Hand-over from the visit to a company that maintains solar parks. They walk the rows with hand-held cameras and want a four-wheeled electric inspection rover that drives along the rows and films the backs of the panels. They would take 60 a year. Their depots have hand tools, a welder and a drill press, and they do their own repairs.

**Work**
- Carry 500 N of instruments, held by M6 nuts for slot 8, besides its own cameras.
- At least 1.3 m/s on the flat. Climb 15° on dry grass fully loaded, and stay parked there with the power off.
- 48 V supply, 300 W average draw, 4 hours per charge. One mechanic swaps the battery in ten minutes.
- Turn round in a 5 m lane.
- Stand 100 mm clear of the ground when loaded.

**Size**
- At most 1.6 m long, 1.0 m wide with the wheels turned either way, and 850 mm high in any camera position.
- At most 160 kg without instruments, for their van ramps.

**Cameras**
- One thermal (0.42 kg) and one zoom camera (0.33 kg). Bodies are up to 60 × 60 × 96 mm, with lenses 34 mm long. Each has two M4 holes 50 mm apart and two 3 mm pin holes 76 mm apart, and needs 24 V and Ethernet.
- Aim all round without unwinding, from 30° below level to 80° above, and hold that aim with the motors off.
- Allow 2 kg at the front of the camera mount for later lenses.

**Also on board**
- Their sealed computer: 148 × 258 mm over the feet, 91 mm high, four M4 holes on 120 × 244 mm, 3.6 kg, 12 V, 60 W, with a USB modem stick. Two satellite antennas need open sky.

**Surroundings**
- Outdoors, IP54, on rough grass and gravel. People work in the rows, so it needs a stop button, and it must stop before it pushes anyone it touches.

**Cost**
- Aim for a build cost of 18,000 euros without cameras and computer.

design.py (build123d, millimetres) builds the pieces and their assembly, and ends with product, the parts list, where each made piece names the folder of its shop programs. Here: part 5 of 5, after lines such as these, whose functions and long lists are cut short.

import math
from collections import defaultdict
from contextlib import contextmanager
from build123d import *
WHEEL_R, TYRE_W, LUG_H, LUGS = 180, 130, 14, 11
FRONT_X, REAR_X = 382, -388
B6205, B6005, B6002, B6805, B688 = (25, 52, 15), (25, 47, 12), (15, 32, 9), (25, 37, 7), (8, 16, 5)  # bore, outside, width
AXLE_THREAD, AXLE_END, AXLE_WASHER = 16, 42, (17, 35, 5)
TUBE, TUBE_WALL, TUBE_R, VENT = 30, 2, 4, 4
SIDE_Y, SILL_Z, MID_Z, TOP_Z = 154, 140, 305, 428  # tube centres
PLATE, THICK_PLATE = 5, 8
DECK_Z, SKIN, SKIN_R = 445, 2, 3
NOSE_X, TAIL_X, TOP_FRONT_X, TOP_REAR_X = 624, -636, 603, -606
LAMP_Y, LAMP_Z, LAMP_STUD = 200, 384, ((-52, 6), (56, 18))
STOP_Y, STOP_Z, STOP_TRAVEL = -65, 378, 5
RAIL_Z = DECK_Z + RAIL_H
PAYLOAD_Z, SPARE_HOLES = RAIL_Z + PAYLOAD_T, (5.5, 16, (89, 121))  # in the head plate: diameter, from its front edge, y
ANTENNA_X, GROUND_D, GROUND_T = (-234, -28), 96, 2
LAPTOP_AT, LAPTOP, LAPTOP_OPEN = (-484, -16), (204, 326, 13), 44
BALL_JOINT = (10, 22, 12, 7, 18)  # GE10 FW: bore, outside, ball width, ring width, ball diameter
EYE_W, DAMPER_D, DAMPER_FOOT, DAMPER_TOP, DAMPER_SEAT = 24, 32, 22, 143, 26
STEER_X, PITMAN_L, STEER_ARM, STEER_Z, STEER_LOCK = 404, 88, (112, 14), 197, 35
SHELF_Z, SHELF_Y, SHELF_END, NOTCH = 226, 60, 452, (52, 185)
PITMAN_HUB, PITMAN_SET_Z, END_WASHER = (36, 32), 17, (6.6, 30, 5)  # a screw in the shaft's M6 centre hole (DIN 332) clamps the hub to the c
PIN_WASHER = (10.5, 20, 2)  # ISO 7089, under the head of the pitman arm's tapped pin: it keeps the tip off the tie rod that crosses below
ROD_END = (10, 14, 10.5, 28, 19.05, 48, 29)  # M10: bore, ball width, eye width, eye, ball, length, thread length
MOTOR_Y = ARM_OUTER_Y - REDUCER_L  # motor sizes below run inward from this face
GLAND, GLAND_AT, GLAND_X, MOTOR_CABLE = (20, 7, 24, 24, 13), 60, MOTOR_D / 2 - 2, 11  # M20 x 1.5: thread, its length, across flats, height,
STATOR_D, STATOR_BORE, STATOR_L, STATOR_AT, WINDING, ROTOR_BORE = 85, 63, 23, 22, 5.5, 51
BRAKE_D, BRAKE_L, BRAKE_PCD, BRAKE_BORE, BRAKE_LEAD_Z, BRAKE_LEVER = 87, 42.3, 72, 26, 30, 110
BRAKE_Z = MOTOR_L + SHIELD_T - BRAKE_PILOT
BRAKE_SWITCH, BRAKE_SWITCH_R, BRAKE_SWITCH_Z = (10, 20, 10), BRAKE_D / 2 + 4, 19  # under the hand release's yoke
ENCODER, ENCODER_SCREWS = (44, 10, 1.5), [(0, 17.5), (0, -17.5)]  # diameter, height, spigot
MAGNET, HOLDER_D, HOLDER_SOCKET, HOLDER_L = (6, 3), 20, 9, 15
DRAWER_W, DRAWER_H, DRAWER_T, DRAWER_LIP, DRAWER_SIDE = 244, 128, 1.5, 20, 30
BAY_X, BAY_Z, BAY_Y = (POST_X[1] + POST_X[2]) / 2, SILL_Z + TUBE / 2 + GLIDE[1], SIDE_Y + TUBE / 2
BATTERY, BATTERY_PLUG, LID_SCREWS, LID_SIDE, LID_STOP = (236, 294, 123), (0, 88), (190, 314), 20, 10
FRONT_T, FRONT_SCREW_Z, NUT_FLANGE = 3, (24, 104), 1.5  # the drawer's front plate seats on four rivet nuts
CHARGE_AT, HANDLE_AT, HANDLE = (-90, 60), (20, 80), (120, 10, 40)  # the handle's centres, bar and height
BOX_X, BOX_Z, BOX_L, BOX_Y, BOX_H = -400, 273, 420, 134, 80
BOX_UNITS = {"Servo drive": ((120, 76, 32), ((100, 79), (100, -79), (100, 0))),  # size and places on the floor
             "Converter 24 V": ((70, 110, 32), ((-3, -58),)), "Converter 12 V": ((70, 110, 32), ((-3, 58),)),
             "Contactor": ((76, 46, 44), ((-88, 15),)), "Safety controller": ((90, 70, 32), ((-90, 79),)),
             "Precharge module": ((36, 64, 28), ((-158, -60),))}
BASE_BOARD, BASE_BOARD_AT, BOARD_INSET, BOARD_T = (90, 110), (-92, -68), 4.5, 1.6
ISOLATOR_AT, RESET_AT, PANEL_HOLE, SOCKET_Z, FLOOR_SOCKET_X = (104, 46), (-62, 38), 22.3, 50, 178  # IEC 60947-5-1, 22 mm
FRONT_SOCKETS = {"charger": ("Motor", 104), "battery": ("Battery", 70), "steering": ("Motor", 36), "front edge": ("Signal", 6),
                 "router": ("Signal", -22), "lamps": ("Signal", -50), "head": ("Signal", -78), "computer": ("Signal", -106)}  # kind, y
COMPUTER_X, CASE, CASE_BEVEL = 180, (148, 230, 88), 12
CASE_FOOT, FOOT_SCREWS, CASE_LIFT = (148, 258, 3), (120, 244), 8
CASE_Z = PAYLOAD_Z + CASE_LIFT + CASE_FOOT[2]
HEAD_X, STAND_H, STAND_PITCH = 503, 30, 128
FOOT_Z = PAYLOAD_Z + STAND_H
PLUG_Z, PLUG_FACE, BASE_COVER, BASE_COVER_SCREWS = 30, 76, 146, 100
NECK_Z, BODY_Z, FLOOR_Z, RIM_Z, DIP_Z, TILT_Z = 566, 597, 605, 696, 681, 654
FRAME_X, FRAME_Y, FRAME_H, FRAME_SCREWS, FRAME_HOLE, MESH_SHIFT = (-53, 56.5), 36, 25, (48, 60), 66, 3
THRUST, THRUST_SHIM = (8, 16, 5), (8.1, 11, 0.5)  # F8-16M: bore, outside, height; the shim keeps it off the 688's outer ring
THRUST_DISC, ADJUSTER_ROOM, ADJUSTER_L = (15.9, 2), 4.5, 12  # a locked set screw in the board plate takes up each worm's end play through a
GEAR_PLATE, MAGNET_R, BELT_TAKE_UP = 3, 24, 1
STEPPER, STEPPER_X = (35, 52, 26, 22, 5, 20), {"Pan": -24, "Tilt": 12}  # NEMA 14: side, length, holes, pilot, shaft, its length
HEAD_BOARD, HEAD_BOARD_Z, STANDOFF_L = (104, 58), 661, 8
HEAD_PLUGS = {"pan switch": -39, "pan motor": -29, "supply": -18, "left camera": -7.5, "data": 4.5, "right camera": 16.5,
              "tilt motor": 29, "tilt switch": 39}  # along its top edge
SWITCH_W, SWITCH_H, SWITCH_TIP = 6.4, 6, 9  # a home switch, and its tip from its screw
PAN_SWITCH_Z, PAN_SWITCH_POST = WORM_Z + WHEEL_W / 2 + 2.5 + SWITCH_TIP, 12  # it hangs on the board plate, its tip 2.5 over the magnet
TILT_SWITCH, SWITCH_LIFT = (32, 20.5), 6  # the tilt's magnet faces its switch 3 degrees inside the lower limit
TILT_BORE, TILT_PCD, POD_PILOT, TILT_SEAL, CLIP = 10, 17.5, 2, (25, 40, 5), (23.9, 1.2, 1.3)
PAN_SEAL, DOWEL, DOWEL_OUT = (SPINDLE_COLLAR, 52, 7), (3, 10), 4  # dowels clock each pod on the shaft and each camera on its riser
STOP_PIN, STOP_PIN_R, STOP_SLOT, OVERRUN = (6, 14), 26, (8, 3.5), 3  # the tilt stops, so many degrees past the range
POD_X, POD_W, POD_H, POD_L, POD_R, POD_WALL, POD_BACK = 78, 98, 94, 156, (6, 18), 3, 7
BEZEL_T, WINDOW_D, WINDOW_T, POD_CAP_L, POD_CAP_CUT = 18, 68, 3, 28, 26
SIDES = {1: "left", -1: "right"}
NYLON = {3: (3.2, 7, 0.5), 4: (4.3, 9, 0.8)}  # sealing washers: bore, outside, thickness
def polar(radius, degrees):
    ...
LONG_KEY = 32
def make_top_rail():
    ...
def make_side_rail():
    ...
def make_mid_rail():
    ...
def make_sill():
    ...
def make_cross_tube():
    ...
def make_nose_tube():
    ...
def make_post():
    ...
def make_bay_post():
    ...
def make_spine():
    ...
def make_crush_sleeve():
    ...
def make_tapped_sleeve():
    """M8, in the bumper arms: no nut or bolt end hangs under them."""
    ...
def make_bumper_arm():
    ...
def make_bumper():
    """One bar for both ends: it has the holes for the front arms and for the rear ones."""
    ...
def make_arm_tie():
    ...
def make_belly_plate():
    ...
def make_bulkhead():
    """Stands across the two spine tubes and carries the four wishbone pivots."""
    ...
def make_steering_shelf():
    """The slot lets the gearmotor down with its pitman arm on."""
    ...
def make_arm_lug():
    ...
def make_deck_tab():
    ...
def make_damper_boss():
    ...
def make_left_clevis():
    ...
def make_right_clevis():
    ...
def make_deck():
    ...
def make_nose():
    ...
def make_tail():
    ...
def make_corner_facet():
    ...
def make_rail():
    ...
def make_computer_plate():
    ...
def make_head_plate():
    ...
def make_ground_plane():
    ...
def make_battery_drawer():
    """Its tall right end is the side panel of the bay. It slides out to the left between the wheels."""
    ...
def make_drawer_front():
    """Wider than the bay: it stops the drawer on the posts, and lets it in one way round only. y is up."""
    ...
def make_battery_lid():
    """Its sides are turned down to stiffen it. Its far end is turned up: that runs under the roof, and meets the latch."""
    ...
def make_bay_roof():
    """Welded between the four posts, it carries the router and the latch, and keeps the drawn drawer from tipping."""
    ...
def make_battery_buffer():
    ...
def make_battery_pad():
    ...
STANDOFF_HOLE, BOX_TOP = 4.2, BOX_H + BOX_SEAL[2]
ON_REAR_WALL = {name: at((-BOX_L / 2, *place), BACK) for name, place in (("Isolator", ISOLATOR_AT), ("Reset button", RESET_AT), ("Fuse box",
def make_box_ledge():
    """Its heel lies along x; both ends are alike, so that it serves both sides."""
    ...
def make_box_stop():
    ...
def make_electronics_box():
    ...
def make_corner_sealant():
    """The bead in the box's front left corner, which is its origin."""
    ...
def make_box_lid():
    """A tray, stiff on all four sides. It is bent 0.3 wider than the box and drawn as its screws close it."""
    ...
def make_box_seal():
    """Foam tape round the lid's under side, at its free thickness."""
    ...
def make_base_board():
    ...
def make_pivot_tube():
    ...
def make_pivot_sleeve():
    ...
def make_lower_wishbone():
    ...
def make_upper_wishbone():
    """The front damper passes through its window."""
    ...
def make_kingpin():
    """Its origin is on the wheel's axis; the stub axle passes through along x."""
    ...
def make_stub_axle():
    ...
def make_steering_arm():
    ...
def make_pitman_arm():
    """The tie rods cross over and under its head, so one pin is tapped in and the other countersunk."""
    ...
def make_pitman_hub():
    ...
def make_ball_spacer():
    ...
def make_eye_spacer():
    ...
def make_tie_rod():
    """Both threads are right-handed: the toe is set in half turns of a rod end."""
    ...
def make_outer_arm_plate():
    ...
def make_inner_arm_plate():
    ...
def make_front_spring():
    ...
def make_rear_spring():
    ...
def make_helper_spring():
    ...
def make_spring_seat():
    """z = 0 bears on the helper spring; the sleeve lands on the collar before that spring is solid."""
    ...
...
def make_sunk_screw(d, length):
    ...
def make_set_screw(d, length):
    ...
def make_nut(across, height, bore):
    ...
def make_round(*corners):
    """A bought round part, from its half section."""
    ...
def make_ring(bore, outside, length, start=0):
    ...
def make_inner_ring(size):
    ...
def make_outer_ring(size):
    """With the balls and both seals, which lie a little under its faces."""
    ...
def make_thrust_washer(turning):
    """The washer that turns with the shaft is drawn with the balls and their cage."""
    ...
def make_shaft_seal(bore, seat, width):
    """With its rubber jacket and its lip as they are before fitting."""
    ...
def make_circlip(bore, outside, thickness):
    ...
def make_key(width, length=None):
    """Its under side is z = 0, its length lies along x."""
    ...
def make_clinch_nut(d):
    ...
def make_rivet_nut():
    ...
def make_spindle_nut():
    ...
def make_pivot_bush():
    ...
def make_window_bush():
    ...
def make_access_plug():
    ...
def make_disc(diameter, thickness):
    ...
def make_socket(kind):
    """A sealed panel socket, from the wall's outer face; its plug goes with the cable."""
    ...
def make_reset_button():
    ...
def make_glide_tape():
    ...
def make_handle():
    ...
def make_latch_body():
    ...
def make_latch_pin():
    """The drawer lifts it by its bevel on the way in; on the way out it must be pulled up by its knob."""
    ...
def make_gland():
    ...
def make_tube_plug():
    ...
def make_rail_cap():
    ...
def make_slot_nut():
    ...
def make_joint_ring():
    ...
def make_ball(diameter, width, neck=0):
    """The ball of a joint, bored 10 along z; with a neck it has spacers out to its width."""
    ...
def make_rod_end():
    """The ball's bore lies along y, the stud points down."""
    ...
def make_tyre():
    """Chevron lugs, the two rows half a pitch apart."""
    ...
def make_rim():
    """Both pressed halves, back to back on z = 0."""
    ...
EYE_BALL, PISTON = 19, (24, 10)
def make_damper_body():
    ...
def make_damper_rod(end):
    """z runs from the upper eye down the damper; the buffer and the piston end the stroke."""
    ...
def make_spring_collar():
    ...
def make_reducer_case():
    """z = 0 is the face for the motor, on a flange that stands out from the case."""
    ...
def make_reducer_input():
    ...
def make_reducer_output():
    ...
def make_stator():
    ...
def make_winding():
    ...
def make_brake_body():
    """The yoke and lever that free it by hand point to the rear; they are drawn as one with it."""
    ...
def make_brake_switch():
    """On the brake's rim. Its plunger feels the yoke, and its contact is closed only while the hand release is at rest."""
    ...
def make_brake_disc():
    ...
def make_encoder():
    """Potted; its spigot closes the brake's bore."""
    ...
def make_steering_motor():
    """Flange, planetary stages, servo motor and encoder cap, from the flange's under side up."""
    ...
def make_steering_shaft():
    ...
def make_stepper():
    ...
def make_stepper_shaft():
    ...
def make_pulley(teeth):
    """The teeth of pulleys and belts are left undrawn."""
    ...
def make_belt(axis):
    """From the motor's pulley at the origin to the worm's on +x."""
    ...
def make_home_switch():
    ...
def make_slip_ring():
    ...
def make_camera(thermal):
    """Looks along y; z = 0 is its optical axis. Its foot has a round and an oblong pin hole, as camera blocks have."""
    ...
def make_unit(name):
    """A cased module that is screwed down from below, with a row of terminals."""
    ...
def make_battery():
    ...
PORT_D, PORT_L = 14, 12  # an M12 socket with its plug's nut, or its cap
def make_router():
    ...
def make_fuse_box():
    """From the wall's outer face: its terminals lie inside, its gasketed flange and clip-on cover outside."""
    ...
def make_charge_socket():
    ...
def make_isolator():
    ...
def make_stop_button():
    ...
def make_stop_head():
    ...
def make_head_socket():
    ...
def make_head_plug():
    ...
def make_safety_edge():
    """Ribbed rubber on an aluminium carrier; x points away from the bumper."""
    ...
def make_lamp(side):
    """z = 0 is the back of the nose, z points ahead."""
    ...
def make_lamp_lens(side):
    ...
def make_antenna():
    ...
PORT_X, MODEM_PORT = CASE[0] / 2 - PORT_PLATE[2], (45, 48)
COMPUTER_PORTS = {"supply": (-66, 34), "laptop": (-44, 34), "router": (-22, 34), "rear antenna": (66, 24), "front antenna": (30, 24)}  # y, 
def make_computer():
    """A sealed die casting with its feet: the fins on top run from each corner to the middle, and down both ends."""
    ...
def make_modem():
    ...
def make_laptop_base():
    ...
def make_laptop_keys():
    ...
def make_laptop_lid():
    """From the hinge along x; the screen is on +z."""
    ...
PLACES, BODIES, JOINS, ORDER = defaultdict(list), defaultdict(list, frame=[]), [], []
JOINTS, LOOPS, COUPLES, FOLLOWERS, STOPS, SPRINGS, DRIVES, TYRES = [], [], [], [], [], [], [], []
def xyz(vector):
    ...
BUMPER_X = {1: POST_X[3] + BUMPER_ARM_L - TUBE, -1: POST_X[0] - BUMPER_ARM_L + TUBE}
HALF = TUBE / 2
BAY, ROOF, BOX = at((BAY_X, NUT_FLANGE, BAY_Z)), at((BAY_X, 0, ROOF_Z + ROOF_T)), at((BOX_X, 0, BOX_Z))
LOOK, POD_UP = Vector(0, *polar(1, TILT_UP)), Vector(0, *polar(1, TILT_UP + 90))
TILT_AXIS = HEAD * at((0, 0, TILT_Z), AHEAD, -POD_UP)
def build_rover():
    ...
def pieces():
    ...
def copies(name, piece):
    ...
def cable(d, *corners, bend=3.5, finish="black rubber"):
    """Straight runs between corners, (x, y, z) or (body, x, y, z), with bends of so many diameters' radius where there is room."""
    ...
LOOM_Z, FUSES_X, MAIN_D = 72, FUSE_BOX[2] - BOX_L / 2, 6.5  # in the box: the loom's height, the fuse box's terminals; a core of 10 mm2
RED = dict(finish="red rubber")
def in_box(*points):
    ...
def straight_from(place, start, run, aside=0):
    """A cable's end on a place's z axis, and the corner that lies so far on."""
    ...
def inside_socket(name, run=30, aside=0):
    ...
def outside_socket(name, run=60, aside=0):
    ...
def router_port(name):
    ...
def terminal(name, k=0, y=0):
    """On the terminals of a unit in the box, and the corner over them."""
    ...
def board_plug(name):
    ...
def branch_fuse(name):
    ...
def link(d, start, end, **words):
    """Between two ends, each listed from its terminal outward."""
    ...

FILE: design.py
def supply_cables():
    plug = lambda y, z=0: (BAY_X + BATTERY_PLUG[0], y, BAY_Z + DRAWER_T + BATTERY[2] + 18 + z)
    (switch_y, switch_z), switch_x, battery_y = ISOLATOR_AT, 32 - BOX_L / 2, FRONT_SOCKETS["battery"][1]
    charge = lambda z: (BAY_X + CHARGE_AT[0], BAY_Y + NUT_FLANGE + FRONT_T + 11, z)
    contactor_x, charger = BOX_UNITS["Contactor"][1][0][0] - BOX_UNITS["Contactor"][0][0] / 2 + 4, outside_socket("charger")[0]
    return [*[cable(MAIN_D, plug(battery_y + y), (*plug(battery_y + y)[:2], BOX_Z + SOCKET_Z), outside_socket("battery", aside=y)[0], **words) for y, words in ((4, RED), (-4, {}))],
            cable(9, charge(BAY_Z + CHARGE_AT[1] + 42), charge(charger[2]), (charge(0)[0], *charger[1:]), charger, **RED),
            link(7, inside_socket("charger", 50, -3), branch_fuse("charger"), **RED),
            link(MAIN_D, inside_socket("battery", aside=4), in_box((switch_x, switch_y + 5, switch_z), (switch_x + 60, switch_y + 5, switch_z)), **RED),
            link(MAIN_D, inside_socket("battery", aside=-4), in_box((FUSES_X, 46, 52), (FUSES_X + 50, 46, 52))),
            cable(MAIN_D, *in_box(*[(x, y, switch_z) for x, y in ((switch_x, switch_y - 5), (FUSES_X + 23, switch_y - 5), (FUSES_X + 23, 55), (FUSES_X, 55))]), **RED),
            *[cable(MAIN_D, *in_box((FUSES_X, y, 41), (contactor_x, y, 41)), **RED) for y in (6, 24)],
            link(3, branch_fuse("precharge"), terminal("Precharge module", y=12), **RED),
            link(3, terminal("Precharge module", y=22), terminal("Contactor", y=9), **RED),
            *[link(d, branch_fuse(name), terminal("Servo drive", k, 26), **RED) for k, (d, name) in enumerate(((9, "left drive"), (9, "right drive"), (6, "steering")))],
            *[link(5, branch_fuse(rail), terminal("Converter " + rail, y=40), **RED) for rail in ("24 V", "12 V")],
            link(5, terminal("Converter 24 V", y=-30), board_plug("supply"), **RED),
            *[link(4, board_plug(name), terminal("Servo drive", k, 14)) for k, name in enumerate(("left drive", "right drive", "steering"))],
            *[link(5, terminal("Converter 12 V", y=y), inside_socket(name), **RED) for name, y in (("router", -20), ("computer", -35))],
            *[link(4, board_plug(name), inside_socket(name)) for name in ("computer", "head", "lamps")],
            cable(5, outside_socket("router")[0], router_port("supply")[0])]


def drive_cables():
    plug_z = SHELF_Z + THICK_PLATE + 141
    listed = [link(7, terminal("Servo drive", 2, -12), inside_socket("steering")),
              cable(7, *outside_socket("steering", 350), (260, 0, plug_z), (STEER_X - 42, 0, plug_z))]
    for k, s in enumerate(SIDES):
        on_arm = lambda x, z, up=0: (f"{SIDES[s]} trailing arm", REAR_X + x, s * (MOTOR_Y - z), WHEEL_R + up)  # z runs inward from the reducer
        motor, brake, lead_z, encoder_z = f"{SIDES[s]} motor", f"{SIDES[s]} brake", BRAKE_Z + BRAKE_LEAD_Z, BRAKE_Z + BRAKE_L + ENCODER[1] / 2
        drop, mouth, winding = BOX_Z - WHEEL_R, GLAND_X - GLAND[1], STATOR_AT + STATOR_L + WINDING
        over_brake = [on_arm(x, BRAKE_SWITCH_Z + BRAKE_Z, up) for x, up in ((-BRAKE_SWITCH_R, BRAKE_SWITCH[1] / 2), (-BRAKE_SWITCH_R, 20), (-20, BRAKE_SWITCH_R), (20, BRAKE_SWITCH_R))]
        listed += [link(d, terminal("Servo drive", k, y), inside_socket(name, LOOM_Z - 14)) for d, name, y in ((8, motor, -8), (5, brake, -24))]
        listed += [cable(3, on_arm(mouth, GLAND_AT + 0.5, up), on_arm(34.5, GLAND_AT + 0.5, up), on_arm(34.5, winding, up), bend=3.1) for up in (-3.2, 0, 3.2)]
        listed += [cable(MOTOR_CABLE, *outside_socket(motor, drop - 14), on_arm(mouth, GLAND_AT), bend=3.2),
                   cable(2, on_arm(mouth, GLAND_AT + 3.5), on_arm(34.5, GLAND_AT + 3.5), on_arm(34.5, winding, 8), bend=3),
                   cable(3, *over_brake, on_arm(70, BRAKE_SWITCH_Z + BRAKE_Z, -4), on_arm(100, lead_z - 4, -4), *outside_socket(brake, drop - 2)[::-1], bend=8),
                   cable(4, *outside_socket(brake, drop - 6, 2.5), on_arm(100, lead_z), on_arm(BRAKE_D / 2 + 8, lead_z), bend=6),
                   cable(4, *outside_socket(brake, drop - 6, -2.5), on_arm(100, encoder_z), on_arm(ENCODER[0] / 2, encoder_z), bend=6)]
    return listed

def safety_and_lamp_cables():
    edge_z, front, rear = SILL_Z + TUBE + 12.5, BUMPER_X[1] + HALF + 9, BUMPER_X[-1] - HALF - 9
    guard = lambda y: terminal("Safety controller", y=y)
    up_to_loom = lambda end: [*end, (end[1][0] + 18, end[1][1], BOX_Z + LOOM_Z)]
    stop, behind, ahead = outside_socket("stop button", 14), outside_socket("rear edge", 60), outside_socket("front edge", 350)
    lamps_y = FRONT_SOCKETS["lamps"][1]
    return [link(4, guard(-26), board_plug("guard")), link(4, guard(-21.5), terminal("Contactor", y=-12)),
            link(3, guard(-17.5), terminal("Precharge module", y=-20)),
            *[link(3, guard(-14 + 3.5 * k), terminal("Servo drive", k, 3)) for k in range(3)],
            link(4, guard(-3), inside_socket("front edge")),
            *[link(3, guard(y), inside_socket(f"{side} brake", LOOM_Z - 12, 4.5)) for side, y in (("right", 1), ("left", 4.5))],
            link(3, guard(8), inside_socket("charger", aside=5)),
            link(3, guard(28), inside_socket("lamps", aside=4.5)),
            *[link(4, guard(y), up_to_loom(inside_socket(name, 22))) for name, y in (("stop button", 13), ("rear edge", 19))],
            link(3, guard(25), up_to_loom(straight_from(BOX * ON_REAR_WALL["Reset button"], -30, -18))),
            cable(4, *stop, (*stop[1][:2], BOX_Z + BOX_H), (TAIL_X + 26, stop[1][1], STOP_Z), (TAIL_X + 30, STOP_Y - 10, STOP_Z)),
            cable(4, *[(x, y, z + 4) for x, y, z in outside_socket("lamps", 44)], (-105, lamps_y, 394), (540, lamps_y, 394), (NOSE_X - 26, lamps_y, STOP_Z),
                  (NOSE_X - 30, -10, STOP_Z)),
            cable(4, *behind, (*behind[1][:2], 220), (rear, 3, 220), (rear, 3, edge_z)),
            cable(4, *ahead, (*ahead[1][:2], SILL_Z), (530, 8, SILL_Z), (530, 8, 215), (front, 8, 215), (front, 8, edge_z)),
            *[cable(4, *outside_socket("lamps", 50, 2.5 * s), (-95, FRONT_SOCKETS["lamps"][1] + 2.5 * s, LAMP_Z), (200, s * 95, LAMP_Z), (400, s * 95, LAMP_Z), (540, s * LAMP_Y, LAMP_Z),
                    (NOSE_X - SKIN - 20, s * LAMP_Y, LAMP_Z)) for s in SIDES]]


def deck_cables():
    lying, loose, sleeve = PAYLOAD_Z + CASE_LIFT / 2, dict(bend=12), [(44, -200, 329), (15, -180, 329)]
    slack = [(50, -180, 295), (50, -175, 245), (-10, -175, 245), (-10, -182, 312)]  # a loop hangs over the bay's panel

    def port(name):
        y, z = COMPUTER_PORTS[name]
        return [(COMPUTER_X + PORT_X + PORT_L, y, CASE_Z + z), (288, y, CASE_Z + z), (288, y, lying), (70, y, lying)]

    return [cable(8, (HEAD_X - PLUG_FACE - 84, 0, FOOT_Z + PLUG_Z), (292, 0, FOOT_Z + PLUG_Z), (262, -140, 516), (228, -205, 470), (190, -282, 428), (140, -298, 380),
                  (88, -230, 329), sleeve[1], **loose),
            cable(14, *sleeve),
            cable(5, sleeve[1], (-60, -128, 329), *outside_socket("head")[::-1]),
            *[cable(4, sleeve[1], *router_port(name)[::-1], finish="blue rubber") for name in ("thermal", "colour")],
            cable(6, *port("supply"), (76, -150, 472), (74, -236, 452), (74, -298, 410), (74, -200, 324), (-50, -135, 345), *outside_socket("computer")[::-1], bend=6),
            cable(5, *port("router"), (64, -150, 472), (62, -236, 452), (62, -298, 410), (62, -200, 324), *slack, *router_port("computer")[::-1], bend=6),
            cable(5, *port("laptop"), (30, -30, 470), (-49, 20, 492), (-205, 120, 509), (-317, 185, 515), (-400, 205, 480), (-400, LAPTOP_AT[1] + LAPTOP[1] / 2, RAIL_Z + 7),
                  finish="white rubber", **loose),
            cable(3, *port("rear antenna"), (30, 120, 466), (-149, 113, 448), (-350, 110, 447), (-370, -15, 447), (ANTENNA_X[0] - 30, -10, DECK_Z + 4), **loose),
            cable(3, *port("front antenna"), (45, 0, 449), (ANTENNA_X[1] + 30, 0, DECK_Z + 4), **loose)]


LEAD_D, LEAD_BEND, LEAD_PITCH, COIL_R, TAIL_Y = 3, 3.1, 4.4, 20.5, -33.5  # the cameras' leads, and their loose turn round the tilt shaft


def camera_lead(s, socket):
    """From the camera along the tilt shaft, out of its window, once round it as a clock spring, and up the board plate, where it is tied.
    The turn closes to R17 looking straight up and opens to R28 looking down; it neither draws tight nor comes near the pan spindle."""
    lane = CABLE_WINDOW[0] + s * LEAD_PITCH / 2
    pod = lambda x, back, up=0: ("pods", *(TILT_AXIS.position + Vector(x, 0, 0) - LOOK * back + POD_UP * up))
    beside = lambda x, y, z: ("pan body", HEAD_X + x, y, TILT_Z + z)
    camera = [pod(s * x, back) for x, back in ((POD_X + POD_MID, 48 + CAMERA_SOCKET[2]), (POD_X + POD_MID, 72), (POD_X + 16, 72), (POD_X + 16, 0))]
    lead = cable(LEAD_D, *camera, pod(lane, 0), pod(lane, 19), pod(lane, 19, 10.5), bend=LEAD_BEND)
    turn = [["pods" if angle > 90 else "pan body", xyz(beside(lane, *polar(COIL_R, angle))[1:]), xyz((0, *polar(1, angle - 90)))] for angle in (120, 30, -30)]
    tail = [beside(lane, 0, -COIL_R), beside(lane, TAIL_Y, -COIL_R), beside(lane, TAIL_Y, 14 - 2 * s), beside(socket[0][1] - HEAD_X, TAIL_Y + 3, 14 - 2 * s)]
    lead["through"] += turn + cable(LEAD_D, *tail, *socket[::-1], bend=LEAD_BEND)["through"]
    return lead


def head_cables():
    pan = lambda x, y, z: ("pan body", HEAD_X + x, y, z)
    top, behind, plug_y = HEAD_BOARD_Z + HEAD_BOARD[1] / 2, -26, -FRAME_Y - STANDOFF_L - BOARD_T - 2.5
    off_board = lambda name: [pan(HEAD_PLUGS[name], plug_y, top), pan(HEAD_PLUGS[name], plug_y, top + 13), pan(HEAD_PLUGS[name], behind, top + 13)]
    in_pedestal = lambda *xs: [(HEAD_X + x, 0, FOOT_Z + PLUG_Z) for x in xs]
    listed = [cable(5, *in_pedestal(12 - PLUG_FACE, -48)), cable(10, *in_pedestal(-48, -26)), cable(5, *in_pedestal(-26, -11))]  # with the plug that parts socket and slip ring
    for name, s, finish in (("supply", -1, "black rubber"), ("data", 1, "blue rubber")):
        listed.append(cable(3, *off_board(name), pan(HEAD_PLUGS[name], behind, 674), pan(12 * s, behind, 658), pan(12 * s, behind, 637), pan(1.7 * s, 0, 637), pan(1.7 * s, 0, SPINDLE_Z),
                            bend=3.1, finish=finish))
    (tilt_x, tilt_y), seat = TILT_SWITCH, FLOOR_Z + FRAME_H
    lead = {"Pan": [pan(0, -MAGNET_R, 655), pan(0, -MAGNET_R, PAN_SWITCH_Z + SWITCH_W / 2)],
            "Tilt": [pan(22, behind, seat + 5), pan(18, 8, seat + 5), pan(18, tilt_y, seat + 9), pan(tilt_x - SWITCH_W / 2, tilt_y, seat + 9)]}
    for axis, x in STEPPER_X.items():
        name = axis.lower()
        listed += [cable(3, *off_board(name + " motor")[:2], pan((x + HEAD_PLUGS[name + " motor"]) / 2, FRAME_Y - STEPPER[1], top + 12)),
                   cable(2, *off_board(name + " switch"), pan(HEAD_PLUGS[name + " switch"], behind, 655), *lead[axis])]
    return listed + [camera_lead(s, off_board(SIDES[-s] + " camera")) for s in SIDES]


def cables():
    return supply_cables() + drive_cables() + safety_and_lamp_cables() + deck_cables() + head_cables()


if __name__ == "__main__":
    build_rover()
    assembly = Compound(children=[
        *copies("Top rail", make_top_rail()),  # Top rail
        *copies("Side rail", make_side_rail()),  # Side rail
        *copies("Mid rail", make_mid_rail()),  # Mid rail
        *copies("Sill", make_sill()),  # Sill
        *copies("Cross tube", make_cross_tube()),  # Cross tube
        *copies("Nose tube", make_nose_tube()),  # Nose tube
        *copies("Post", make_post()),  # Post
        *copies("Bay post", make_bay_post()),  # Bay post
        *copies("Spine", make_spine()),  # Spine
        *copies("Bumper arm", make_bumper_arm()),  # Bumper arm
        *copies("Bumper", make_bumper()),  # Bumper
        *copies("Belly plate", make_belly_plate()),  # Belly plate
        *copies("Bay roof", make_bay_roof()),  # Bay roof
        *copies("Box ledge", make_box_ledge()),  # Box ledge
        *copies("Box stop", make_box_stop()),  # Box stop
        *copies("Bulkhead", make_bulkhead()),  # Bulkhead
        *copies("Steering shelf", make_steering_shelf()),  # Steering shelf
        *copies("Arm lug", make_arm_lug()),  # Arm lug
        *copies("Deck tab", make_deck_tab()),  # Deck tab
        *copies("Damper boss", make_damper_boss()),  # Damper boss
        *copies("Left clevis", make_left_clevis()),  # Left clevis
        *copies("Right clevis", make_right_clevis()),  # Right clevis
        *copies("Pivot tube", make_pivot_tube()),  # Pivot tube
        *copies("Lower wishbone", make_lower_wishbone()),  # Lower wishbone
        *copies("Upper wishbone", make_upper_wishbone()),  # Upper wishbone
        *copies("Kingpin", make_kingpin()),  # Kingpin
        *copies("Steering arm", make_steering_arm()),  # Steering arm
        *copies("Pitman arm", make_pitman_arm()),  # Pitman arm
        *copies("Arm tie", make_arm_tie()),  # Arm tie
        *copies("Crush sleeve", make_crush_sleeve()),  # Crush sleeve
        *copies("Tapped sleeve", make_tapped_sleeve()),  # Tapped sleeve
        *copies("Stub axle", make_stub_axle()),  # Stub axle
        *copies("Pitman hub", make_pitman_hub()),  # Pitman hub
        *copies("Outer arm plate", make_outer_arm_plate()),  # Outer arm plate
        *copies("Inner arm plate", make_inner_arm_plate()),  # Inner arm plate
        *copies("Battery drawer", make_battery_drawer()),  # Battery drawer
        *copies("Battery lid", make_battery_lid()),  # Battery lid
        *copies("Drawer front", make_drawer_front()),  # Drawer front
        *copies("Ground plane", make_ground_plane()),  # Ground plane
        *copies("Tie rod", make_tie_rod()),  # Tie rod
        *copies("Eye spacer", make_eye_spacer()),  # Eye spacer
        *copies("Bearing spacer", make_bearing_spacer()),  # Bearing spacer
        *copies("Rear hub", make_rear_hub()),  # Rear hub
        *copies("Rear axle", make_rear_axle()),  # Rear axle
        *copies("Rotor shaft", make_rotor_shaft()),  # Rotor shaft
        *copies("Worm", make_worm()),  # Worm
        *copies("Pivot sleeve", make_pivot_sleeve()),  # Pivot sleeve
        *copies("Ball spacer", make_ball_spacer()),  # Ball spacer
        *copies("Pan spindle", make_pan_spindle()),  # Pan spindle
        *copies("Tilt shaft", make_tilt_shaft()),  # Tilt shaft
        *copies("Front spring", make_front_spring()),  # Front spring
        *copies("Rear spring", make_rear_spring()),  # Rear spring
        *copies("Helper spring", make_helper_spring()),  # Helper spring
        *copies("Spring seat", make_spring_seat()),  # Spring seat
        *copies("Worm wheel", make_worm_wheel()),  # Worm wheel
        *copies("Deck", make_deck()),  # Deck
        *copies("Nose", make_nose()),  # Nose
        *copies("Tail", make_tail()),  # Tail
        *copies("Corner facet", make_corner_facet()),  # Corner facet
        *copies("Sunshade", make_sunshade()),  # Sunshade
        *copies("Base cover", make_base_cover()),  # Base cover
        *copies("Computer plate", make_computer_plate()),  # Computer plate
        *copies("Head plate", make_head_plate()),  # Head plate
        *copies("Electronics box", make_electronics_box()),  # Electronics box
        *copies("Box lid", make_box_lid()),  # Box lid
        *copies("Motor plate", make_motor_plate()),  # Motor plate
        *copies("Board plate", make_board_plate()),  # Board plate
        *copies("Front hub", make_front_hub()),  # Front hub
        *copies("Bearing carrier", make_bearing_carrier()),  # Bearing carrier
        *copies("Motor housing", make_motor_housing()),  # Motor housing
        *copies("End shield", make_end_shield()),  # End shield
        *copies("Worm frame", make_worm_frame()),  # Worm frame
        *copies("Thrust disc", make_thrust_disc()),  # Thrust disc
        *copies("Camera riser", make_camera_riser()),  # Camera riser
        *copies("Magnet holder", make_magnet_holder()),  # Magnet holder
        *copies("Bezel", make_bezel()),  # Bezel
        *copies("Rail", make_rail()),  # Rail
        *copies("Pod", make_pod()),  # Pod
        *copies("Pedestal", make_pedestal()),  # Pedestal
        *copies("Head body", make_head_body()),  # Head body
        *copies("Head cap", make_head_cap()),  # Head cap
        *copies("Left pod cap", make_left_pod_cap()),  # Left pod cap
        *copies("Right pod cap", make_right_pod_cap()),  # Right pod cap
        *copies("Pod gasket", make_pod_gasket()),  # Pod gasket
        *copies("Base gasket", make_base_gasket()),  # Base gasket
        *copies("Battery pad", make_battery_pad()),  # Battery pad
        *copies("Battery buffer", make_battery_buffer()),  # Battery buffer
        *copies("Base board", make_base_board()),  # Base board
        *copies("Head board", make_head_board()),  # Head board
        *copies("Set screw M5x6", make_set_screw(5, 6)),  # Set screw M5x6
        *copies("Set screw M5x12", make_set_screw(5, ADJUSTER_L)),  # Set screw M5x12
        *copies("End washer", make_ring(*END_WASHER)),  # End washer
        *copies("Cap screw M6x20", make_screw("ISO4762", 6, 20)),  # Cap screw M6x20
        *copies("Lock nut M16", make_nut(*NUTS["ISO10511"][16], 16)),  # Lock nut M16
        *copies("Cap screw M10x25", make_screw("ISO4762", 10, 25)),  # Cap screw M10x25
        *copies("Hex bolt M10x45", make_screw("ISO4017", 10, 45)),  # Hex bolt M10x45
        *copies("Lock nut M10", make_nut(*NUTS["ISO10511"][10], 10)),  # Lock nut M10
        *copies("Hex bolt M10x140", make_screw("ISO4017", 10, 140)),  # Hex bolt M10x140
        *copies("Cap screw M6x30", make_screw("ISO4762", 6, 30)),  # Cap screw M6x30
        *copies("Cap screw M4x50", make_screw("ISO4762", 4, 50)),  # Cap screw M4x50
        *copies("Cap screw M10x45", make_screw("ISO4762", 10, 45)),  # Cap screw M10x45
        *copies("Hex bolt M10x80", make_screw("ISO4017", 10, 80)),  # Hex bolt M10x80
        *copies("Thin nut M10", make_nut(*NUTS["ISO4035"][10], 10)),  # Thin nut M10
        *copies("Cap screw M10x35", make_screw("ISO4762", 10, 35)),  # Cap screw M10x35
        *copies("Countersunk screw M10x45", make_sunk_screw(10, 45)),  # Countersunk screw M10x45
        *copies("Hex bolt M8x20", make_screw("ISO4017", 8, 20)),  # Hex bolt M8x20
        *copies("Lock nut M8", make_nut(*NUTS["ISO10511"][8], 8)),  # Lock nut M8
        *copies("Cap screw M5x12", make_screw("ISO4762", 5, 12)),  # Cap screw M5x12
        *copies("Button screw M8x55", make_screw("ISO7380", 8, 55)),  # Button screw M8x55
        *copies("Stud M4x10", make_round((0, 0), (4, 0), (4, 10, 0.4), (0, 10))),  # Stud M4x10
        *copies("Stud M4x12", make_round((0, 0), (4, 0), (4, 12, 0.4), (0, 12))),  # Stud M4x12
        *copies("Lock nut M4", make_nut(*NUTS["ISO10511"][4], 4)),  # Lock nut M4
        *copies("Clinch nut M4", make_clinch_nut(4)),  # Clinch nut M4
        *copies("Button screw M5x10", make_screw("ISO7380", 5, 10)),  # Button screw M5x10
        *copies("Button screw M6x20", make_screw("ISO7380", 6, 20)),  # Button screw M6x20
        *copies("Cap screw M4x12", make_screw("ISO4762", 4, 12)),  # Cap screw M4x12
        *copies("Cap screw M4x6", make_screw("ISO4762", 4, 6)),  # Cap screw M4x6
        *copies("Button screw M4x10", make_screw("ISO7380", 4, 10)),  # Button screw M4x10
        *copies("Cap screw M4x20", make_screw("ISO4762", 4, 20)),  # Cap screw M4x20
        *copies("Button screw M6x14", make_screw("ISO7380", 6, 14)),  # Button screw M6x14
        *copies("Cap screw M3x12", make_screw("ISO4762", 3, 12)),  # Cap screw M3x12
        *copies("Cap screw M3x10", make_screw("ISO4762", 3, 10)),  # Cap screw M3x10
        *copies("Cap screw M3x8", make_screw("ISO4762", 3, 8)),  # Cap screw M3x8
        *copies("Cap screw M3x6", make_screw("ISO4762", 3, 6)),  # Cap screw M3x6
        *copies("Set screw M3x4", make_set_screw(3, 4)),  # Set screw M3x4
        *copies("Set screw M4x5", make_set_screw(4, 5)),  # Set screw M4x5
        *copies("Standoff M3x8", make_ring(3, STANDOFF_HOLE, STANDOFF_L)),  # Standoff M3x8
        *copies("Standoff M3x12", make_ring(3, STANDOFF_HOLE, PAN_SWITCH_POST)),  # Standoff M3x12
        *copies("Thin nut M5", make_nut(*NUTS["ISO4035"][5], 5)),  # Thin nut M5
        *copies("Cap screw M4x16", make_screw("ISO4762", 4, 16)),  # Cap screw M4x16
        *copies("Cap screw M3x16", make_screw("ISO4762", 3, 16)),  # Cap screw M3x16
        *copies("Cap screw M3x18", make_screw("ISO4762", 3, 18)),  # Cap screw M3x18
        *copies("Button screw M3x6", make_screw("ISO7380", 3, 6)),  # Button screw M3x6
        *copies("Cap screw M5x16", make_screw("ISO4762", 5, 16)),  # Cap screw M5x16
        *copies("Button screw M3x10", make_screw("ISO7380", 3, 10)),  # Button screw M3x10
        *copies("Cap screw M6x14", make_screw("ISO4762", 6, 14)),  # Cap screw M6x14
        *copies("Clinch nut M5", make_clinch_nut(5)),  # Clinch nut M5
        *copies("Button screw M4x8", make_screw("ISO7380", 4, 8)),  # Button screw M4x8
        *copies("Rivet nut", make_rivet_nut()),  # Rivet nut
        *copies("Tube plug", make_tube_plug()),  # Tube plug
        *copies("Rail cap", make_rail_cap()),  # Rail cap
        *copies("Slot nut", make_slot_nut()),  # Slot nut
        *copies("Head standoff", make_nut(10, STAND_H, 6)),  # Head standoff
        *copies("Foot spacer", make_ring(4.3, 8, CASE_LIFT)),  # Foot spacer
        *copies("Switch spacer", make_ring(3.2, 6, SWITCH_LIFT)),  # Switch spacer
        *copies("Gland", make_gland()),  # Gland
        *copies("Battery socket", make_socket("Battery socket")),  # Battery socket
        *copies("Motor socket", make_socket("Motor socket")),  # Motor socket
        *copies("Signal socket", make_socket("Signal socket")),  # Signal socket
        *copies("Socket nut", make_nut(19, 3, 16)),  # Socket nut
        *copies("Glide tape", make_glide_tape()),  # Glide tape
        *copies("Handle", make_handle()),  # Handle
        *copies("Drawer latch", make_latch_body()),  # Drawer latch
        *copies("Drawer latch pin", make_latch_pin()),  # Drawer latch pin
        *copies("Panel nut", make_ring(22, 29, 6)),  # Panel nut
        *copies("Spindle nut", make_spindle_nut()),  # Spindle nut
        *copies("Access plug", make_access_plug()),  # Access plug
        *copies("Axle washer", make_ring(*AXLE_WASHER)),  # Axle washer
        *copies("Pin washer", make_ring(*PIN_WASHER)),  # Pin washer
        *copies("Stop pin", make_disc(STOP_PIN[0] + 0.01, STOP_PIN[1])),  # Stop pin
        *copies("Dowel pin", make_disc(DOWEL[0] + 0.01, DOWEL[1])),  # Dowel pin
        *copies("Sealing washer M3", make_ring(*NYLON[3])),  # Sealing washer M3
        *copies("Sealing washer M4", make_ring(*NYLON[4])),  # Sealing washer M4
        *copies("Cap seal", make_cap_seal()),  # Cap seal
        *copies("Box seal", make_box_seal()),  # Box seal
        *copies("Corner sealant", make_corner_sealant()),  # Corner sealant
        *copies("Cable bush", make_ring(CABLE_BUSH, TILT_BORE - 0.1, POD_BACK - POD_PILOT)),  # Cable bush
        *copies("Window bush", make_window_bush()),  # Window bush
        *copies("Magnet", make_disc(*MAGNET)),  # Magnet
        *copies("Encoder magnet", make_disc(*MAGNET)),  # Encoder magnet
        *copies("Pivot bush", make_pivot_bush()),  # Pivot bush
        *copies("Joint ring", make_joint_ring()),  # Joint ring
        *copies("Joint ball", make_ball(BALL_JOINT[4], BALL_JOINT[2])),  # Joint ball
        *copies("Rod end", make_rod_end()),  # Rod end
        *copies("Rod end ball", make_ball(ROD_END[4], ROD_END[1])),  # Rod end ball
        *copies("Bore circlip", make_circlip(42, PAN_CLIP[0], PAN_CLIP[1])),  # Bore circlip
        *copies("Shaft circlip", make_circlip(CLIP[0], 29.5, CLIP[1])),  # Shaft circlip
        *copies("Pan seal", make_shaft_seal(*PAN_SEAL)),  # Pan seal
        *copies("Tilt seal", make_shaft_seal(*TILT_SEAL)),  # Tilt seal
        *copies("Key 5x5x16", make_key(5)),  # Key 5x5x16
        *copies("Key 6x6x14", make_key(6)),  # Key 6x6x14
        *copies("Key 6x6x32", make_key(6, LONG_KEY)),  # Key 6x6x32
        *copies("Key 8x7x25", make_key(8)),  # Key 8x7x25
        *copies("Bearing 6205 inner ring", make_inner_ring(B6205)),  # Bearing 6205 inner ring
        *copies("Bearing 6205 outer ring", make_outer_ring(B6205)),  # Bearing 6205 outer ring
        *copies("Bearing 6005 inner ring", make_inner_ring(B6005)),  # Bearing 6005 inner ring
        *copies("Bearing 6005 outer ring", make_outer_ring(B6005)),  # Bearing 6005 outer ring
        *copies("Bearing 6002 inner ring", make_inner_ring(B6002)),  # Bearing 6002 inner ring
        *copies("Bearing 6002 outer ring", make_outer_ring(B6002)),  # Bearing 6002 outer ring
        *copies("Bearing 6805 inner ring", make_inner_ring(B6805)),  # Bearing 6805 inner ring
        *copies("Bearing 6805 outer ring", make_outer_ring(B6805)),  # Bearing 6805 outer ring
        *copies("Bearing 688 inner ring", make_inner_ring(B688)),  # Bearing 688 inner ring
        *copies("Bearing 688 outer ring", make_outer_ring(B688)),  # Bearing 688 outer ring
        *copies("Thrust shim", make_ring(*THRUST_SHIM)),  # Thrust shim
        *copies("Thrust bearing shaft washer", make_thrust_washer(turning=True)),  # Thrust bearing shaft washer
        *copies("Thrust bearing housing washer", make_thrust_washer(turning=False)),  # Thrust bearing housing washer
        *copies("Rim", make_rim()),  # Rim
        *copies("Tyre", make_tyre()),  # Tyre
        *copies("Front damper body", make_damper_body()),  # Front damper body
        *copies("Front damper rod", make_damper_rod("Front")),  # Front damper rod
        *copies("Front damper ball", make_ball(EYE_BALL, EYE_W, neck=14)),  # Front damper ball
        *copies("Rear damper body", make_damper_body()),  # Rear damper body
        *copies("Rear damper rod", make_damper_rod("Rear")),  # Rear damper rod
        *copies("Rear damper ball", make_ball(EYE_BALL, EYE_W, neck=14)),  # Rear damper ball
        *copies("Spring collar", make_spring_collar()),  # Spring collar
        *copies("Reducer case", make_reducer_case()),  # Reducer case
        *copies("Reducer input", make_reducer_input()),  # Reducer input
        *copies("Reducer output", make_reducer_output()),  # Reducer output
        *copies("Stator", make_stator()),  # Stator
        *copies("Winding", make_winding()),  # Winding
        *copies("Rotor ring", make_ring(ROTOR_BORE, STATOR_BORE - 1, STATOR_L + 4)),  # Rotor ring
        *copies("Brake", make_brake_body()),  # Brake
        *copies("Brake switch", make_brake_switch()),  # Brake switch
        *copies("Brake disc", make_brake_disc()),  # Brake disc
        *copies("Encoder", make_encoder()),  # Encoder
        *copies("Steering motor", make_steering_motor()),  # Steering motor
        *copies("Steering motor shaft", make_steering_shaft()),  # Steering motor shaft
        *copies("Stepper", make_stepper()),  # Stepper
        *copies("Stepper shaft", make_stepper_shaft()),  # Stepper shaft
        *copies("Pulley 16", make_pulley(16)),  # Pulley 16
        *copies("Pulley 40", make_pulley(40)),  # Pulley 40
        *copies("Pan belt", make_belt("Pan")),  # Pan belt
        *copies("Tilt belt", make_belt("Tilt")),  # Tilt belt
        *copies("Home switch", make_home_switch()),  # Home switch
        *copies("Slip ring", make_slip_ring()),  # Slip ring
        *copies("Head socket", make_head_socket()),  # Head socket
        *copies("Head plug", make_head_plug()),  # Head plug
        *copies("Thermal camera", make_camera(thermal=True)),  # Thermal camera
        *copies("Colour camera", make_camera(thermal=False)),  # Colour camera
        *copies("Germanium window", make_disc(WINDOW_D, WINDOW_T)),  # Germanium window
        *copies("Glass window", make_disc(WINDOW_D, WINDOW_T)),  # Glass window
        *copies("Battery", make_battery()),  # Battery
        *copies("Charge socket", make_charge_socket()),  # Charge socket
        *copies("Isolator", make_isolator()),  # Isolator
        *copies("Reset button", make_reset_button()),  # Reset button
        *copies("Router", make_router()),  # Router
        *copies("Servo drive", make_unit("Servo drive")),  # Servo drive
        *copies("Converter 24 V", make_unit("Converter 24 V")),  # Converter 24 V
        *copies("Converter 12 V", make_unit("Converter 12 V")),  # Converter 12 V
        *copies("Contactor", make_unit("Contactor")),  # Contactor
        *copies("Precharge module", make_unit("Precharge module")),  # Precharge module
        *copies("Fuse box", make_fuse_box()),  # Fuse box
        *copies("Safety controller", make_unit("Safety controller")),  # Safety controller
        *copies("Stop button", make_stop_button()),  # Stop button
        *copies("Stop button head", make_stop_head()),  # Stop button head
        *copies("Safety edge", make_safety_edge()),  # Safety edge
        *copies("Left lamp", make_lamp(1)),  # Left lamp
        *copies("Left lamp lens", make_lamp_lens(1)),  # Left lamp lens
        *copies("Right lamp", make_lamp(-1)),  # Right lamp
        *copies("Right lamp lens", make_lamp_lens(-1)),  # Right lamp lens
        *copies("Antenna", make_antenna()),  # Antenna
        *copies("Computer", make_computer()),  # Computer
        *copies("Modem", make_modem()),  # Modem
        *copies("Laptop", make_laptop_base()),  # Laptop
        *copies("Laptop keys", make_laptop_keys()),  # Laptop keys
        *copies("Laptop lid", make_laptop_lid()),  # Laptop lid
    ])

    product = {
        "name": "Solar plant inspection rover",
        "yearly": 60,
        "pieces": pieces(),
        "bodies": dict(BODIES),
        "joins": JOINS,
        "joints": JOINTS,
        "loops": LOOPS,
        "couples": COUPLES,
        "followers": FOLLOWERS,
        "stops": STOPS,
        "springs": SPRINGS,
        "drives": DRIVES,
        "rolls": {"along": [1, 0, 0], "wheels": TYRES},
        "tools": [{"on": "Pod-1", "at": xyz(TILT_AXIS.position + LOOK * POD_L / 2), "payload_kg": 2}],
        "carries": [{"on": ["Rail-1", "Rail-2"], "newtons": 500}],
        "cables": cables(),
        "order": ORDER,
        "show": [{"move": {"roll": 500}, "seconds": 1.5}, {"move": {"tilt": 25, "pan": 30}, "seconds": 1}, {"move": {"tilt": -30, "pan": -30}, "seconds": 1},
                 {"move": {"steer": 30, "pan": -180, "tilt": 10}, "seconds": 1.5}, {"move": {"steer": -30}, "seconds": 0.8},
                 {"move": {"steer": 0, "pan": 0, "tilt": 0, "roll": 0}, "seconds": 1.5}],
        "spec": {"size": [1400, 760, None], "grams": 143000, "volts": 48, "watts": 300, "ip": 54, "run_hours": 4},
    }
